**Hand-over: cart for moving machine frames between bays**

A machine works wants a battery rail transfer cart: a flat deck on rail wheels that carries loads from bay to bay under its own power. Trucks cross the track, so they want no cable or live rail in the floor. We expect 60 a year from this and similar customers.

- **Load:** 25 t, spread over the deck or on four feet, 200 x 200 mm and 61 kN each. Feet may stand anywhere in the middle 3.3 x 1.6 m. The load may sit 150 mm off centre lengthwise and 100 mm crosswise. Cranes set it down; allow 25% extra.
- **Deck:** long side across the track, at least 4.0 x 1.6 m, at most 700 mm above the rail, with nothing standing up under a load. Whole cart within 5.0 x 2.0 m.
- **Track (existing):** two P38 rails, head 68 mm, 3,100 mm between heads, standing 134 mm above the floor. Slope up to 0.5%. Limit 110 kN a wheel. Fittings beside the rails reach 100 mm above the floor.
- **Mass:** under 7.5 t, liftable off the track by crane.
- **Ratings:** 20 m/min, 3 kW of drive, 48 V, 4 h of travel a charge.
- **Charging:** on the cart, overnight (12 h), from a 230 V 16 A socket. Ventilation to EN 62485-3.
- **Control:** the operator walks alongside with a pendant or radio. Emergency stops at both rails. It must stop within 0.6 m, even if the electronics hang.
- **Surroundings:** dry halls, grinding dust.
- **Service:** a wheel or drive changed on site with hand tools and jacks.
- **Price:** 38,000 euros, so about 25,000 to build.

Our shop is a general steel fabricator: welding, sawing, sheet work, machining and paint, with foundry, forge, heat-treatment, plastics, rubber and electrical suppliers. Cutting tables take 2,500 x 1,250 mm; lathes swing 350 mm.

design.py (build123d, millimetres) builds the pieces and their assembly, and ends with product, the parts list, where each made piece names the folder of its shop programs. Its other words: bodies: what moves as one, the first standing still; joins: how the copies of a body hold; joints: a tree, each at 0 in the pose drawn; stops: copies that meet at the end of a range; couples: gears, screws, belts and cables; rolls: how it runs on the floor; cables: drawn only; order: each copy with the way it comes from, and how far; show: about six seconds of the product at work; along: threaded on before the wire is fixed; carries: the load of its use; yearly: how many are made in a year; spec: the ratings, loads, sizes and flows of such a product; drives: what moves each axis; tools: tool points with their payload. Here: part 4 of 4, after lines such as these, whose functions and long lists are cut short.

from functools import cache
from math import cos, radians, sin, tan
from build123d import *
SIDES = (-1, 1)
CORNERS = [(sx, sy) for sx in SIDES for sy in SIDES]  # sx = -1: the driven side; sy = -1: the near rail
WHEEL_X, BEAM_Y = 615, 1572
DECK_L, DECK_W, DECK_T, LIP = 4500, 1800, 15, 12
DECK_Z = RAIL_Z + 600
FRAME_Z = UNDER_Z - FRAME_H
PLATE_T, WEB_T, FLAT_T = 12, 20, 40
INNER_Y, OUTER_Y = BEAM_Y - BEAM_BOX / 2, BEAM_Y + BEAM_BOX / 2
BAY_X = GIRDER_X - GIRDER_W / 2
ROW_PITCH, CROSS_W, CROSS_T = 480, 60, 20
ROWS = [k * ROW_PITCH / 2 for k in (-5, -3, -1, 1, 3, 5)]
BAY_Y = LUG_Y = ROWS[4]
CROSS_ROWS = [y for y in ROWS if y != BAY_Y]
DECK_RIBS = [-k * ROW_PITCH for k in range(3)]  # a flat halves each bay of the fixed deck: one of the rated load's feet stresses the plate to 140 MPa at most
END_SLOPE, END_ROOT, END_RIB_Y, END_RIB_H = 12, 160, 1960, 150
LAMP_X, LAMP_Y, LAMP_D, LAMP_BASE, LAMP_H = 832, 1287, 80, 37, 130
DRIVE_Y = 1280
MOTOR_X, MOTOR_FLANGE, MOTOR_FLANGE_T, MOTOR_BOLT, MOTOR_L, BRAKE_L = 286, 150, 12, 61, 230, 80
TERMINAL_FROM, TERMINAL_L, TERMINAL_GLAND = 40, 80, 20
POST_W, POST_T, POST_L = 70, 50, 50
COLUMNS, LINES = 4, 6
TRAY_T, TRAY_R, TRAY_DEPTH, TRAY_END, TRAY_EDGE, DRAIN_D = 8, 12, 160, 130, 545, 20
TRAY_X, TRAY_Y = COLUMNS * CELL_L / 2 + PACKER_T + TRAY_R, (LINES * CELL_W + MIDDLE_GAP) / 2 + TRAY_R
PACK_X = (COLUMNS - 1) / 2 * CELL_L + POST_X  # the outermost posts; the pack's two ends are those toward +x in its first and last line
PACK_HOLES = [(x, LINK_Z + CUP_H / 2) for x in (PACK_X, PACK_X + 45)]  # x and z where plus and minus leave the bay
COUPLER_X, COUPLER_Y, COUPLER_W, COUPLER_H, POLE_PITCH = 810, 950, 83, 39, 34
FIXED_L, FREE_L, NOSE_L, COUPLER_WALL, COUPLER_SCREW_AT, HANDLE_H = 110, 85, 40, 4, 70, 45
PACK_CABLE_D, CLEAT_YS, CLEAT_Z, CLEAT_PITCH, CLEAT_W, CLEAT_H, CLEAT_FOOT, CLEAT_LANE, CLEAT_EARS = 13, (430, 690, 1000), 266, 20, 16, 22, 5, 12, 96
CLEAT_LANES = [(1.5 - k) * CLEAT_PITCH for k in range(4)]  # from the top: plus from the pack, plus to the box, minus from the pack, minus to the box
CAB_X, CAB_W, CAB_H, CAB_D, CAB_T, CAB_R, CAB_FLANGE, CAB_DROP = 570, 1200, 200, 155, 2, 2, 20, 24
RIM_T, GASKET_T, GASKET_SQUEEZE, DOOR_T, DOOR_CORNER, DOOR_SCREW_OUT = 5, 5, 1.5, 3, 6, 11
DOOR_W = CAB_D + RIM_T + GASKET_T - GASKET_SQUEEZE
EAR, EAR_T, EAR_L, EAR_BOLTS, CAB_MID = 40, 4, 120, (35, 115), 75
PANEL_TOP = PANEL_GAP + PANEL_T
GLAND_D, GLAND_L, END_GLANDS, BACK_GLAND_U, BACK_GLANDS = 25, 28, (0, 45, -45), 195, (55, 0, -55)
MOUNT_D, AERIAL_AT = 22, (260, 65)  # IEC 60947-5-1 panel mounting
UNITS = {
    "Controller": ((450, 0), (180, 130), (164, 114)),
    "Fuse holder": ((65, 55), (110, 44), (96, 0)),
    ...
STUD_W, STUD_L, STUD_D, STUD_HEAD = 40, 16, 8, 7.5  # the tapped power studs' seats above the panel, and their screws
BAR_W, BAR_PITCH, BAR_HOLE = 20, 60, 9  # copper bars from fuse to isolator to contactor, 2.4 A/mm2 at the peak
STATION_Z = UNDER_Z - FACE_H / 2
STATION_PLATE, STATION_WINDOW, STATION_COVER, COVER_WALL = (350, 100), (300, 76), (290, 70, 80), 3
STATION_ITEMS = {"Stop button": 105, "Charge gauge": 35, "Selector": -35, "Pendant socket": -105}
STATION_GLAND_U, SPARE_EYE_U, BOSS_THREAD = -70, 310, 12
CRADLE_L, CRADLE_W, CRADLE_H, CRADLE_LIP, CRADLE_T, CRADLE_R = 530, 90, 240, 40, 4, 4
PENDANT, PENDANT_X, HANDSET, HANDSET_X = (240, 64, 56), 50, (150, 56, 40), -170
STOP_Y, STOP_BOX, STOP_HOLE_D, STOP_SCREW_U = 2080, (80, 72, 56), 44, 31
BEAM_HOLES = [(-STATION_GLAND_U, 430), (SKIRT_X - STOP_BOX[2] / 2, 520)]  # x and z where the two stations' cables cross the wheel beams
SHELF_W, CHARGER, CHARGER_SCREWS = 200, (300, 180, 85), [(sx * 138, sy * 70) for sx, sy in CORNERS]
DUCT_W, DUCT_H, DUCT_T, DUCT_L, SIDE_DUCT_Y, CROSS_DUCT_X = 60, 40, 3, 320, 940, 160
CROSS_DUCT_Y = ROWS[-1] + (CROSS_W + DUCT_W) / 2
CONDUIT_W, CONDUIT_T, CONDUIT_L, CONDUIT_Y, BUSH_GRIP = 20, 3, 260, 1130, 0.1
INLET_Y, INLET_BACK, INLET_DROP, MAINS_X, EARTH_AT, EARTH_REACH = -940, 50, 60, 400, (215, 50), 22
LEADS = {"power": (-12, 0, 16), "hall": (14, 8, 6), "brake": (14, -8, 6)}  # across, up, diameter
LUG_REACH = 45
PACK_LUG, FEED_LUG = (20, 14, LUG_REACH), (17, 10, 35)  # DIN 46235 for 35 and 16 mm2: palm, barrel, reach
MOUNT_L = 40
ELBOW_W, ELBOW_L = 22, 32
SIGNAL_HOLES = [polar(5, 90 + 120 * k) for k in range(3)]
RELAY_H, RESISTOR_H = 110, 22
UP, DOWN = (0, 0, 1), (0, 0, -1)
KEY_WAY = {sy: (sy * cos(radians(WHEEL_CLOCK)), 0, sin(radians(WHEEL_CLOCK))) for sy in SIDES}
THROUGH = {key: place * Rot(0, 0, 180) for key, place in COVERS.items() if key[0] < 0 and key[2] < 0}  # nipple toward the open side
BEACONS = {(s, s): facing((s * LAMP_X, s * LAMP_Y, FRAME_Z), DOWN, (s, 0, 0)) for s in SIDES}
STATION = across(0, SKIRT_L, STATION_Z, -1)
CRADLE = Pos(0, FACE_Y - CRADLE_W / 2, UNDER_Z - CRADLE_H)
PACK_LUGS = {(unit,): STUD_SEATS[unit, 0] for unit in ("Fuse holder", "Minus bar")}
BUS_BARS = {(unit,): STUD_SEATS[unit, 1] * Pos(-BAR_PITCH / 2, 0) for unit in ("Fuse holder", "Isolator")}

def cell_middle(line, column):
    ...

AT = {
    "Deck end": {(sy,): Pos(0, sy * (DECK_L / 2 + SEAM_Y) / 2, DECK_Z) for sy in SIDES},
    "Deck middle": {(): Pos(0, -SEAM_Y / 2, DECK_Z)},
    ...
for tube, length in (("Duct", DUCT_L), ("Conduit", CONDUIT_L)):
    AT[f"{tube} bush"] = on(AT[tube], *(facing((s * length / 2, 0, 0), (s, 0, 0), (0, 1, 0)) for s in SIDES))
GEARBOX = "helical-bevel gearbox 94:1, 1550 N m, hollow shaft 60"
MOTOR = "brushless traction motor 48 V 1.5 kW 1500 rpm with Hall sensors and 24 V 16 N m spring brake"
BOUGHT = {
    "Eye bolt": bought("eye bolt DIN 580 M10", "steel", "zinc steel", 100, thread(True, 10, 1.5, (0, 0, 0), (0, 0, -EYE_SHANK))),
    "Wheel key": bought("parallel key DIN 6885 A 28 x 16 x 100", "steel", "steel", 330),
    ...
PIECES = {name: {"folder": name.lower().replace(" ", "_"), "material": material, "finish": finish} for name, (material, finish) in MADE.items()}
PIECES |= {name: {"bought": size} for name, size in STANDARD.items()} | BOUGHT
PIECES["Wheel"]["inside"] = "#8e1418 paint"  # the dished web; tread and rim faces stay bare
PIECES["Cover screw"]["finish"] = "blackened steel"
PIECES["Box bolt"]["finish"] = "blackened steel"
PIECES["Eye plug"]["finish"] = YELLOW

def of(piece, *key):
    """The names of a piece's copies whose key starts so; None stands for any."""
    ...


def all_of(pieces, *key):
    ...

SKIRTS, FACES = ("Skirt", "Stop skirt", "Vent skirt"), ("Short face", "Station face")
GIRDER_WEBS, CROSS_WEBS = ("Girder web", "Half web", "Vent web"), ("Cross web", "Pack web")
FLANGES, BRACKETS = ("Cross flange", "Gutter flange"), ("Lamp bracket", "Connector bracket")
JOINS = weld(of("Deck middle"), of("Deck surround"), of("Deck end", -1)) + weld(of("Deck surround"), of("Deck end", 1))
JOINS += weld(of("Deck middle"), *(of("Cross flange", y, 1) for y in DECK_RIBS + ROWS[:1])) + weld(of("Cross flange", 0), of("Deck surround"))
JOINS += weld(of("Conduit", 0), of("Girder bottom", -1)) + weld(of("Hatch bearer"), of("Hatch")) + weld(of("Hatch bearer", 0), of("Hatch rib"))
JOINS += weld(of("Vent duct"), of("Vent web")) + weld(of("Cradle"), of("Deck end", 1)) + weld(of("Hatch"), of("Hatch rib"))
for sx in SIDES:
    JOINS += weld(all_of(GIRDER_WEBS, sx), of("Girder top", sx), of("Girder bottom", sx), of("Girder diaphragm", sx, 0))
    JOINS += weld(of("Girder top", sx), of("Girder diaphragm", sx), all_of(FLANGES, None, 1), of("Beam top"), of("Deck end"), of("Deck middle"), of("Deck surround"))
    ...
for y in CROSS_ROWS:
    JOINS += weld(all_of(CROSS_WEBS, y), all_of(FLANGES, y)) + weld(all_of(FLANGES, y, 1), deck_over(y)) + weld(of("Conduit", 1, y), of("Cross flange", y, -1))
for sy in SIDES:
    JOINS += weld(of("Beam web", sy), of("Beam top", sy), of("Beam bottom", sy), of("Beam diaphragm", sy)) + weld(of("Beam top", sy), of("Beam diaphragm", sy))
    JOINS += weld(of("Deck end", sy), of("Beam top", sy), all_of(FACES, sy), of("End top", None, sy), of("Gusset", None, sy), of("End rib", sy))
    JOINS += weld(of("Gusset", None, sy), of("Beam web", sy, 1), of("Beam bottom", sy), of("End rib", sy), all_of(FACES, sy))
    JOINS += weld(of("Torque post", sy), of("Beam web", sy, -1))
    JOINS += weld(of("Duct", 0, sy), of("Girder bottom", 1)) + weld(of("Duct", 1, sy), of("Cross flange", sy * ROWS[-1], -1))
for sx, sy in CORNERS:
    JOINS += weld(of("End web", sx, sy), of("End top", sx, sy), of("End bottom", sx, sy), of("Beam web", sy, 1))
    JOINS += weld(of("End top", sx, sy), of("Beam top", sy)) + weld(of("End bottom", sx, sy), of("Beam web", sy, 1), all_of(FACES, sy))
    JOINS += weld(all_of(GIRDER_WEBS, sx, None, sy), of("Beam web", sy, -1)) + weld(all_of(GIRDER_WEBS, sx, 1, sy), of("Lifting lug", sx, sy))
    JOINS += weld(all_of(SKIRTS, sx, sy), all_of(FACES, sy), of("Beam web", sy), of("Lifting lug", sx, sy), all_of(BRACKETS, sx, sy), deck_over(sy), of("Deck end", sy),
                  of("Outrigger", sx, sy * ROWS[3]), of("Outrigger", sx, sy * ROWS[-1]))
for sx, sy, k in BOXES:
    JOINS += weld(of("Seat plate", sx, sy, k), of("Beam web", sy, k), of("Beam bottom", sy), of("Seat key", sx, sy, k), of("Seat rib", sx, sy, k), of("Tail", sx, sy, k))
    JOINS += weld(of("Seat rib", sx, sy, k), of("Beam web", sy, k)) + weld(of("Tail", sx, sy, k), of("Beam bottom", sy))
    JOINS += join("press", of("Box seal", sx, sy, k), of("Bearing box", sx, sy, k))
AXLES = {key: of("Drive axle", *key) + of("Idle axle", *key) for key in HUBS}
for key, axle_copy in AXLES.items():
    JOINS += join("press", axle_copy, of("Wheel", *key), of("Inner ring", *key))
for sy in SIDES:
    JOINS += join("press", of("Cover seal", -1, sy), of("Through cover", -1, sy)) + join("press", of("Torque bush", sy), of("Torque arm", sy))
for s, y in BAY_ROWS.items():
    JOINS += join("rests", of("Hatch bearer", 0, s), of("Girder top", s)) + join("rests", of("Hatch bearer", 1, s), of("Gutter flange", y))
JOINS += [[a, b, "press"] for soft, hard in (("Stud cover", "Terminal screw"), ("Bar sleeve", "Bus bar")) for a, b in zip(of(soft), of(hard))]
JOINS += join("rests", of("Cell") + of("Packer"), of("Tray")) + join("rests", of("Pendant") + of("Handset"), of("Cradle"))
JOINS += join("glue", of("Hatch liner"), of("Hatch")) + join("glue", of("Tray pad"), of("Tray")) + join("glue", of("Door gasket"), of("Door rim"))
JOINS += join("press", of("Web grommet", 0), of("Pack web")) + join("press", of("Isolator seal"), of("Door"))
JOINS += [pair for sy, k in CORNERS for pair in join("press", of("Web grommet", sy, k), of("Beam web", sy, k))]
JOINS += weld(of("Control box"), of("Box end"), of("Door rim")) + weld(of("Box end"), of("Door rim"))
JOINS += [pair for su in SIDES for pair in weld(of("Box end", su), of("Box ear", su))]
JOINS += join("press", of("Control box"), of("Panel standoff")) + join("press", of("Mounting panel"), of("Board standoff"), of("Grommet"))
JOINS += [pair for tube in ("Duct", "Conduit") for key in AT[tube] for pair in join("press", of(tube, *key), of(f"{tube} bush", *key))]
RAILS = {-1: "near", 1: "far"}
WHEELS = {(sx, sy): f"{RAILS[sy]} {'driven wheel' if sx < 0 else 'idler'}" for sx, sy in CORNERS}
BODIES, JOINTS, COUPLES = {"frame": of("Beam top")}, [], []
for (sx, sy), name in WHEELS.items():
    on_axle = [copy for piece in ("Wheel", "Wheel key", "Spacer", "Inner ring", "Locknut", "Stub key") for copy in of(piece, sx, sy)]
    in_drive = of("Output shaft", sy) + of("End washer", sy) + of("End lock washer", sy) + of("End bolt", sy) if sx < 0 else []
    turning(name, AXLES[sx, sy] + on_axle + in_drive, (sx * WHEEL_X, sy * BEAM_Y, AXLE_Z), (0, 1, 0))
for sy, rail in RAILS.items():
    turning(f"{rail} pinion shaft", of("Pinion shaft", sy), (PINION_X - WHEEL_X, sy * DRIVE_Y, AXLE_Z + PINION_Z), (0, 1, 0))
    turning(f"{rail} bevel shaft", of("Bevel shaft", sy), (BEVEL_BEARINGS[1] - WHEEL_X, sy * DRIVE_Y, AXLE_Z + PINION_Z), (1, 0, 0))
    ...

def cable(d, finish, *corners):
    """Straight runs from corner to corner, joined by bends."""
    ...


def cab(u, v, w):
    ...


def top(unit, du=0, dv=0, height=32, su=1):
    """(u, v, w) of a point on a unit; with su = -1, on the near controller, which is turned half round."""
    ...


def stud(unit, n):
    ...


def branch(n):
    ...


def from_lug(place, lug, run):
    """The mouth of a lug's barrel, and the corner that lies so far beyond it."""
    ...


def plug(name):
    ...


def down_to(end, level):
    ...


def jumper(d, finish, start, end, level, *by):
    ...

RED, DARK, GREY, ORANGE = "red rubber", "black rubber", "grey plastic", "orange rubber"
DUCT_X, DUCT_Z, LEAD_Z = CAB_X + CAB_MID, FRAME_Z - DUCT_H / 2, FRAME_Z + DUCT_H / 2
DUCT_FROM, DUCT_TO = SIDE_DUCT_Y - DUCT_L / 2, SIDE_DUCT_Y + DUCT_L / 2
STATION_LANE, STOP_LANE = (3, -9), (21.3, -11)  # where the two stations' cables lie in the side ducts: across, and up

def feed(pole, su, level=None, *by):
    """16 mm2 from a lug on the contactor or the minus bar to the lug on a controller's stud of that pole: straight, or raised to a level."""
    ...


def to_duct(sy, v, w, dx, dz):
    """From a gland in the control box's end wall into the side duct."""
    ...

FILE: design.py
def to_motor(sy, lead):
    """Through both ducts, with slack between and after them, to the motor's terminal box."""
    dy, dz, _ = LEADS[lead]
    y, z, box = sy * CROSS_DUCT_Y + dy, LEAD_Z + dz, MOTOR_X - WHEEL_X + TERMINAL_FROM + TERMINAL_L
    return ((DUCT_X + sy * dy, y, DUCT_Z + dz), (BAY_X - 25, y, DUCT_Z + dz), (BAY_X - 110, y, z), (CROSS_DUCT_X - DUCT_L / 2 - 20, y, z),
            (box + 2 * TERMINAL_GLAND, sy * DRIVE_Y + dy, z), (box, sy * DRIVE_Y + dy, z))


def outward(d, sy, end, level, by, v, w, dx, dz, *onward):
    """From a socket in the control box, by some points at a level, through a gland at (v, w) and the side duct."""
    inside = *down_to(end, level)[::-1], *(cab(u, lane, level) for u, lane in by), cab(sy * (CAB_W / 2 - 32), v, w)
    return cable(d, GREY, *inside, *to_duct(sy, v, w, dx, dz), *onward)


def signal(sy, end, level, by, hole, *onward):
    dw, dv = SIGNAL_HOLES[hole]
    return outward(6, sy, end, level, by, END_GLANDS[1] - sy * dv, CAB_MID + dw, *onward)


def to_lamp(sx, sy, z):
    return (sx * LAMP_X, sy * CONDUIT_Y, z), (sx * LAMP_X, sy * (LAMP_Y - LAMP_D / 2), FRAME_Z - 26)


def on_cross_member(sx, z):
    """Up from under a girder to lie on the near cross member's lower flange."""
    lying = FRAME_Z + FLAT_T + 4
    return (sx * (BAY_X - 25), -CONDUIT_Y, z), (sx * (BAY_X - 90), -CONDUIT_Y, lying + 6), (sx * (BAY_X - 170), (CROSS_W + CROSS_T) / 4 - ROWS[-1], lying)


LANE_X = TRAY_X + TRAY_T + CLEAT_LANE


def to_coupler(pole, z, way):
    """From the last cleat, under the rear girder and up to the connector: to its free half (way 1) or its fixed half (-1)."""
    x, mouth = COUPLER_X + (pole - 0.5) * POLE_PITCH, COUPLER_Y + (FREE_L if way > 0 else -FIXED_L)
    y, level = mouth + way * (55 + pole * CLEAT_PITCH), FRAME_Z - COUPLER_H / 2
    return (LANE_X, y, z), (DUCT_X + DUCT_W, y, z), (x, y, level), (x, mouth, level)


def pack_cable(finish, line, pole, drop_y):
    (x, z), y, lane = PACK_HOLES[pole], cell_middle(line, 0)[1] - LUG_REACH, CLEAT_Z + CLEAT_LANES[2 * pole]
    aside = [(PACK_X, y - 25, z), (x, y - 70, z)] if x != PACK_X else []
    return cable(PACK_CABLE_D, finish, (PACK_X, y, z), *aside, (x, drop_y, z), (x, drop_y, lane), (LANE_X, drop_y + 80, lane), *to_coupler(pole, lane, 1))


def box_cable(finish, pole, unit):
    mouth, corner = from_lug(PACK_LUGS[unit,], PACK_LUG, BACK_GLAND_U - stud(unit, 0)[0] - LUG_REACH)
    lane = CLEAT_Z + CLEAT_LANES[2 * pole + 1]
    rise = [(LANE_X, CLEAT_YS[0] - 60, lane)] if abs(lane - corner.Z) > 1 else []
    return cable(PACK_CABLE_D, finish, mouth, corner, (LANE_X, BACK_GLAND_U, corner.Z), *rise, *to_coupler(pole, lane, -1))


def charger_lead(finish, hole, y, end, level, *by):
    du, dv = SIGNAL_HOLES[hole]
    z = FRAME_Z - 40 - 4 * dv
    return cable(6, finish, (CHARGER[0] / 2 - 25, y, z), (240, y, z), *(cab(BACK_GLAND_U + du, -dv, w) for w in (-230, level)), *(cab(u, v, level) for u, v in by), *down_to(end, level))


def in_station(u, v, w):
    return (STATION * Pos(u, v, w)).position


def station_lead(n, u):
    """A bundle of the station's cores, from its gland to one unit."""
    v, level = 3 * n - 4.5, DOOR_T - MOUNT_L - 20
    return cable(3, GREY, *(in_station(at, v, w) for at, w in ((STATION_GLAND_U, COVER_WALL - STATION_COVER[2]), (STATION_GLAND_U, level), (u, level), (u, DOOR_T - MOUNT_L))))


def to_station():
    """From the far side duct, under the motor's cables and through the wheel beam."""
    (x, z), lane = BEAM_HOLES[0], DUCT_X + STATION_LANE[0]
    gland = in_station(STATION_GLAND_U, 0, COVER_WALL - STATION_COVER[2])
    return ((lane, DUCT_TO + 25, DUCT_Z + STATION_LANE[1]), (lane, CROSS_DUCT_Y - 60, DUCT_Z - 35), (lane, DRIVE_Y + 55, DUCT_Z - 35), (BAY_X - 45, DRIVE_Y + 55, DUCT_Z - 35),
            (BAY_X - 190, DRIVE_Y + 55, z), (x, DRIVE_Y + 55, z), (x, END_RIB_Y + 30, z), gland - Vector(0, 65, 0), gland)


def to_stop():
    """From the near side duct, up behind the skirt and through the wheel beam."""
    x, z = BEAM_HOLES[1]
    gland = Vector(x, STOP_BOX[0] / 2 + 20 - STOP_Y, STATION_Z)
    lane, low = DUCT_X + STOP_LANE[0], DUCT_Z + STOP_LANE[1]
    return (lane, -DUCT_TO - 25, low), (x, -DRIVE_Y, low), (x, -DRIVE_Y, z), (x, -OUTER_Y - 40, z), gland + Vector(0, 40, 0), gland


def pendant_cord():
    socket = in_station(STATION_ITEMS["Pendant socket"], -ELBOW_L, DOOR_T + ELBOW_W)
    start = (CRADLE * Pos(PENDANT_X + PENDANT[0] / 2 + 30, 0, CRADLE_T + PENDANT[2] / 2)).position
    x, z = start.X + 30, start.Z + 60
    return cable(8, DARK, start, (x, start.Y, start.Z), (x, start.Y, z), (x, socket.Y, z), (socket.X, socket.Y, z), socket)


CABLES = [
    pack_cable(RED, 0, 0, 175), box_cable(RED, 0, "Fuse holder"),
    pack_cable(DARK, LINES - 1, 1, 135), box_cable(DARK, 1, "Minus bar"),
    feed(0, -1), feed(0, 1, 142, (270, -8)), feed(1, -1, 153), feed(1, 1, 153),
    jumper(6, RED, stud("Fuse holder", 1), branch(0), 96),
    jumper(6, RED, stud("Isolator", 1), branch(2), 96, (-75, 18), (-45, -12)),
    jumper(3, RED, branch(3), top("Converter", -15, -15), 80),
    jumper(3, DARK, stud("Minus bar", 0), top("Converter", -15, -30), 88),
    jumper(5, GREY, top("Converter", 12, -25), plug("supply"), 122, (150, -25), (-150, -25)),
    jumper(4, GREY, top("Contactor", 16, -21), plug("contactor"), 70),
    jumper(3, RED, stud("Contactor", 0), top("Precharge resistor", -15, 3, RESISTOR_H), 100, (-181, 82)),
    jumper(3, RED, stud("Contactor", 1), top("Precharge resistor", 15, -3, RESISTOR_H), 88),
    jumper(7, GREY, top("Safety relay", 30, 0, RELAY_H), plug("safety relay"), 153),
    jumper(6, GREY, top("Receiver", -10, -15), plug("radio"), 112, (200, -18), (20, -18)),
    jumper(3, DARK, (*AERIAL_AT, DOOR_W + DOOR_T - MOUNT_L), top("Receiver", -12, 25), 75),
    charger_lead(RED, 1, -30, branch(1), 90),
    charger_lead(DARK, 0, 25, stud("Minus bar", 0), 100),
    charger_lead(GREY, 2, 40, plug("charger"), 132, (120, 20), (-60, 20)),
    jumper(6, GREY, top("Controller", -20, 0, 46, -1), plug("near controller"), 95, (-330, -50), (-180, -50)),
    jumper(6, GREY, top("Controller", -20, 0, 46), plug("far controller"), 104, (340, -72), (-70, -72)),
    signal(-1, top("Controller", 30, 0, 46, -1), 98, [(-490, 75)], 0, -LEADS["hall"][0], LEADS["hall"][1], *to_motor(-1, "hall")),
    signal(1, top("Controller", 30, 0, 46), 90, [(500, 62)], 1, *LEADS["hall"][:2], *to_motor(1, "hall")),
    signal(-1, plug("near brake"), 122, [(-330, 58), (-420, 58), (-490, 36)], 2, -LEADS["brake"][0], LEADS["brake"][1], *to_motor(-1, "brake")),
    signal(1, plug("far brake"), 124, [(-110, 86), (380, 86), (490, 28)], 0, *LEADS["brake"][:2], *to_motor(1, "brake")),
    signal(-1, plug("near beacon"), 108, [(-150, 30), (-330, 66), (-420, 58), (-490, 36)], 1, -22, 0, (DUCT_X - 22, -CONDUIT_Y, DUCT_Z), *on_cross_member(1, DUCT_Z),
           *on_cross_member(-1, FRAME_Z - CONDUIT_W / 2)[::-1], *to_lamp(-1, -1, FRAME_Z - CONDUIT_W / 2)),
    signal(1, plug("far beacon"), 134, [(-90, 86), (380, 86), (490, 55)], 2, 22, 0, (DUCT_X + 22, CONDUIT_Y, DUCT_Z), *to_lamp(1, 1, DUCT_Z)),
    outward(13, 1, plug("station"), 128, [(480, -82)], END_GLANDS[2], CAB_MID, *STATION_LANE, *to_station()),
    outward(9, -1, plug("stop station"), 112, [(-120, -48), (-500, -48)], END_GLANDS[2], CAB_MID, *STOP_LANE, *to_stop()),
    cable(10, DARK, (LAMP_X - INLET_BACK, INLET_Y, FRAME_Z - INLET_DROP), (CAB_X, INLET_Y, FRAME_Z - INLET_DROP), (MAINS_X, INLET_Y, FRAME_Z - CONDUIT_W / 2),
          (MAINS_X, -52, FRAME_Z - CONDUIT_W / 2), (250, -52, FRAME_Z - 35), (CHARGER[0] / 2 - 25, -52, FRAME_Z - 35)),
    cable(3.5, "green rubber", *((x, EARTH_AT[1], FRAME_Z - drop) for x, drop in ((EARTH_AT[0] - EARTH_REACH, 2.4), (178, 2.4), (160, 25), (CHARGER[0] / 2 - 25, 25)))),
    pendant_cord(),
    *(station_lead(n, u) for n, u in enumerate(STATION_ITEMS.values())),

    *(cable(16, ORANGE, cab(*top("Controller", 75, 0, STUD_W, sy)), cab(sy * 545, 0, PANEL_TOP + STUD_W), cab(sy * 578, 0, CAB_MID),
            *to_duct(sy, END_GLANDS[0], CAB_MID, sy * LEADS["power"][0], 0), *to_motor(sy, "power")) for sy in SIDES),
]

# ---------------------------------------------------------------- order of assembly


def put(names, way=None, travel=300):
    return [{"put": list(names)} | ({"from": list(way), "travel": travel} if way else {})] if names else []


def fit(piece, *key, travel=60, sense=1):
    """Each copy comes in along its own axis; those that come the same way share a step."""
    ways = {}
    for (own, place), name in zip(AT[piece].items(), of(piece)):
        if name in of(piece, *key):
            ways.setdefault(tuple(round(sense * v) for v in place.z_axis.direction), []).append(name)
    return [step for way, names in ways.items() for step in put(names, way, travel)]


def one_by_one(names, way, travel):
    return [step for name in names for step in put([name], way, travel)]


def group(name, *steps):
    return [{"group": name, "steps": [step for some in steps for step in some]}]


def parts_of(unit, sy):
    return [copy for piece, entry in BOUGHT.items() if entry["bought"] == unit for copy in of(piece, sy)]


def sideways(piece, *key, travel=300):
    """Copies keyed by side come in from their own side."""
    return [step for sx in SIDES for step in put(of(piece, sx, *key), (sx, 0, 0), travel)]


ORDER = []
for sx in SIDES:  # the frame is welded upside down
    ORDER += group(f"girder {sx}", put(of("Girder top", sx)), *(put(of(web, sx), DOWN) for web in GIRDER_WEBS), put(of("Girder diaphragm", sx), DOWN),
                   put(of("Vent duct", sx), (1, 0, 0)), put(of("Girder bottom", sx), DOWN))
for y in CROSS_ROWS:
    ORDER += group(f"cross member {y:.0f}", put(all_of(FLANGES, y, 1)), put(all_of(CROSS_WEBS, y), DOWN), put(of("Cross flange", y, -1), DOWN))
for sy in SIDES:
    ORDER += group(
        f"{RAILS[sy]} beam", put(of("Beam top", sy)), put(of("Beam web", sy, -1), DOWN), fit("Torque post", sy),
        put(of("Beam diaphragm", sy), (0, sy, 0)), put(of("Beam web", sy, 1), (0, sy, 0)),
        put(of("Beam bottom", sy), DOWN), sideways("Seat plate", sy, travel=450), fit("Seat key", None, sy, sense=-1), put(of("Tail", None, sy), DOWN),
        *(put(of("Seat rib", None, sy, k), (0, sy * k, 0)) for k in SIDES))
ORDER += put(["@girder -1"]) + put([f"@cross member {y:.0f}" for y in CROSS_ROWS] + [rib for y in DECK_RIBS for rib in of("Cross flange", y)], (1, 0, 0)) + put(["@girder 1"], (1, 0, 0))
ORDER += sideways("Outrigger") + sideways("Lifting lug") + put(of("Charger shelf"), DOWN)
for sy in SIDES:
    out = (0, sy, 0)
    ORDER += put([f"@{RAILS[sy]} beam"], out) + put(of("End top", None, sy), UP) + put(of("End web", None, sy), out, 600) + put(of("End bottom", None, sy), out, 600)
    ORDER += put(of("Gusset", None, sy), out, 600) + put(of("End rib", sy), UP) + put(all_of(FACES, sy), out)
ORDER += put(all_of(BRACKETS), DOWN) + [step for sx in SIDES for step in one_by_one(all_of(SKIRTS, sx), (sx, 0, 0), 100)]
ORDER += one_by_one(of("Deck middle") + of("Deck surround") + of("Deck end"), UP, 100) + put(of("Duct"), DOWN, 400) + put(of("Conduit"), DOWN, 400)
ORDER += put(of("Cradle"), DOWN)
ORDER += fit("Duct bush", travel=20) + fit("Conduit bush", travel=20) + fit("Web grommet", travel=30)  # after the frame is painted
for (sx, sy), name in WHEELS.items():
    steps = put(AXLES[sx, sy]) + put(of("Wheel key", sx, sy), KEY_WAY[sy]) + fit("Wheel", sx, sy, travel=250) + fit("Spacer", sx, sy, travel=120)
    for k in SIDES:
        key, out = (sx, sy, k), (0, sy * k, 0)
        ORDER += group(f"{name} box {k}", put(of("Bearing box", *key)), fit("Box seal", *key, travel=90, sense=-1))  # a fitting cone carries its lip on to the collar or spacer
        steps += put([f"@{name} box {k}"], out) + put(of("Locating ring", *key, 0), out) + put(of("Outer ring", *key) + of("Inner ring", *key), out)
        steps += put(of("Locknut", *key), out) + put(of("Locating ring", *key, 1), out)
        if key in THROUGH:
            ORDER += group(f"{name} cover", put(of("Through cover", *key)), put(of("Cover seal", *key), out))
        steps += put([f"@{name} cover"] if key in THROUGH else of("Blind cover", *key), out) + fit("Cover screw", *key) + fit("Flush nipple", *key) + fit("Angle nipple", *key)
    if sx < 0:
        ORDER += group(f"{name} torque arm", put(of("Torque arm", sy)), put(of("Torque bush", sy), (0, -1, 0)))
        ORDER += group(f"{name} gearbox", put(parts_of(GEARBOX, sy)), put([f"@{name} torque arm"], (0, sy, 0)), fit("Arm washer", sy), fit("Arm bolt", sy))
        steps += put(of("Stub key", sx, sy), KEY_WAY[sy]) + put([f"@{name} gearbox"], (0, -sy, 0)) + fit("End washer", sy, sense=-1) + fit("End lock washer", sy)
        steps += fit("End bolt", sy, travel=120) + fit("Shaft cap", sy) + fit("Cap screw", sy)
    ORDER += group(f"{name} unit", steps)
ORDER += [{"put": of("Pin nut", sy), "path": [[POST_W, 0, 0], [0, -sy * POST_L, 0], [0, 0, -400]]} for sy in SIDES]
ORDER += fit("Seat shim", sense=-1, travel=20) + put([f"@{name} unit" for name in WHEELS.values()], DOWN, 500)
for sy, k in CORNERS:  # the nuts slide into their windows; the bolts are driven from the open side
    ORDER += [{"put": of("Box nut", None, sy, k), "path": [[0, sy * k * 75, 0], [0, 0, -300]]}]
ORDER += fit("Box washer", travel=20) + fit("Box bolt", travel=90)
for sy in SIDES:
    ORDER += [{"put": parts_of(MOTOR, sy), "path": [[60, 0, 0], [0, 0, -400]]}] + fit("Motor screw", sy, travel=30) + fit("Pin washer", sy) + fit("Pin bolt", sy, travel=90)
for (unit,) in BUS_BARS:
    ORDER += group(f"{unit} bar", put(of("Bus bar", unit)), put(of("Bar sleeve", unit), (0, 1, 0), BAR_PITCH))
ORDER += group("panel", put(of("Mounting panel")), fit("Board standoff", sense=-1), fit("Grommet"), *(fit(unit) for unit in UNITS), fit("Unit screw"), fit("Control board"), fit("Board screw"),
               put([f"@{unit} bar" for (unit,) in BUS_BARS], (1, 0, 0), 60), fit("Pack lug"), fit("Feed lug", "load"), *(fit("Feed lug", "source", None, su) for su in SIDES),
               fit("Terminal screw"), fit("Stud cover"))
ORDER += group("control box", put(of("Control box")), put(of("Box end"), (1, 0, 0)), fit("Door rim"), put(of("Box ear"), UP), fit("Panel standoff", sense=-1), fit("Door gasket"),
               *(fit(f"{kind} gland") for kind in ("Motor", "Signal", "Pack", "Stop")), fit("Gland nut"), put(["@panel"], (1, 0, 0)), fit("Panel screw"))
ORDER += group("door", put(of("Door")), fit("Isolator seal"), fit("Aerial"), fit("Mounting nut", "Aerial"))
ORDER += put(["@control box"], DOWN) + fit("Ear screw") + put(["@door"], (1, 0, 0), 80) + fit("Door screw")
ORDER += group("station", put(of("Station plate")), *(fit(item) + fit("Mounting nut", item) for item in STATION_ITEMS), fit("Station cover", sense=-1), fit("Station screw", "cover"))
ORDER += put(["@station"], (0, 1, 0), 150) + fit("Station screw", "face") + fit("Eye bolt", travel=30)
ORDER += [{"put": of("Pendant") + of("Handset"), "path": [[0, 0, CRADLE_LIP], [0, 150, 0]]}]
ORDER += [{"put": of("Stop station"), "path": [[-50, 0, 0], [0, 0, -300]]}] + fit("Stop screw")
ORDER += fit("Charger") + fit("Charger screw") + fit("Earth lug") + fit("Earth screw") + fit("Mains inlet")
ORDER += [step for key in BEACONS for step in put(of("Beacon base", *key) + of("Beacon lens", *key), DOWN, 60)] + fit("Lamp screw")
ORDER += put(of("Cart plug") + of("Battery socket"), DOWN, 60) + fit("Connector screw")
ORDER += group("tray", put(of("Tray")), fit("Tray pad", sense=-1), fit("Cable cleat"), fit("Cleat screw"))
ORDER += group("hatch", put(of("Hatch")), put(of("Hatch rib"), DOWN), put(of("Hatch bearer"), DOWN), put(of("Hatch liner"), DOWN), fit("Eye plug"))
ORDER += put(["@tray"], DOWN) + fit("Tray washer") + fit("Tray bolt") + one_by_one(of("Cell") + of("Packer"), UP, 440)
ORDER += put(all_of(("Short link", "Long link", "Cable lug", "Pack fuse")), UP, 100) + fit("Cell bolt", travel=80) + put(["@hatch"], UP)

product = {
    "name": "Battery rail transfer cart",
    "yearly": 60,
    "pieces": PIECES,
    "bodies": BODIES,
    "joins": JOINS,
    "joints": JOINTS,
    "stops": [],
    "couples": COUPLES,
    "rolls": {"along": [1, 0, 0], "wheels": [[name, *of("Wheel", *key)] for key, name in WHEELS.items()]},
    # 9.55 N m x 94 x 0.85 at each driven wheel; 16 rpm on the 400 tread is 20 m/min
    "drives": [{"joint": WHEELS[-1, sy], "by": of("Stator", sy) + of("Rotor", sy), "rated": 763, "peak": 1526, "speed": 96, "brake": True} for sy in SIDES],
    "tools": [{"on": "Deck middle-1", "at": [0, 0, DECK_Z], "payload_kg": 25000}],
    # The rated 25 t lie spread over the deck and its hatch
    "carries": [{"on": all_of(("Deck end", "Deck middle", "Deck surround", "Hatch")), "newtons": 245000}],
    "cables": CABLES,
    "order": ORDER,
    "show": [{"move": {"roll": 1000}, "seconds": 3}, {"light": True, "seconds": 0.5}, {"move": {"roll": 0}, "seconds": 3}],
    "spec": {"size": [DECK_W, DECK_L, None], "grams": 6500000, "volts": 48, "watts": 3000, "run_hours": 4,
             "loads": [{"on": plate, "newtons": 61250, "way": [0, 0, -1], "at": [0, y, DECK_Z]} for plate, y in (("Hatch-1", BAY_Y), ("Deck middle-1", -ROW_PITCH))]},
}
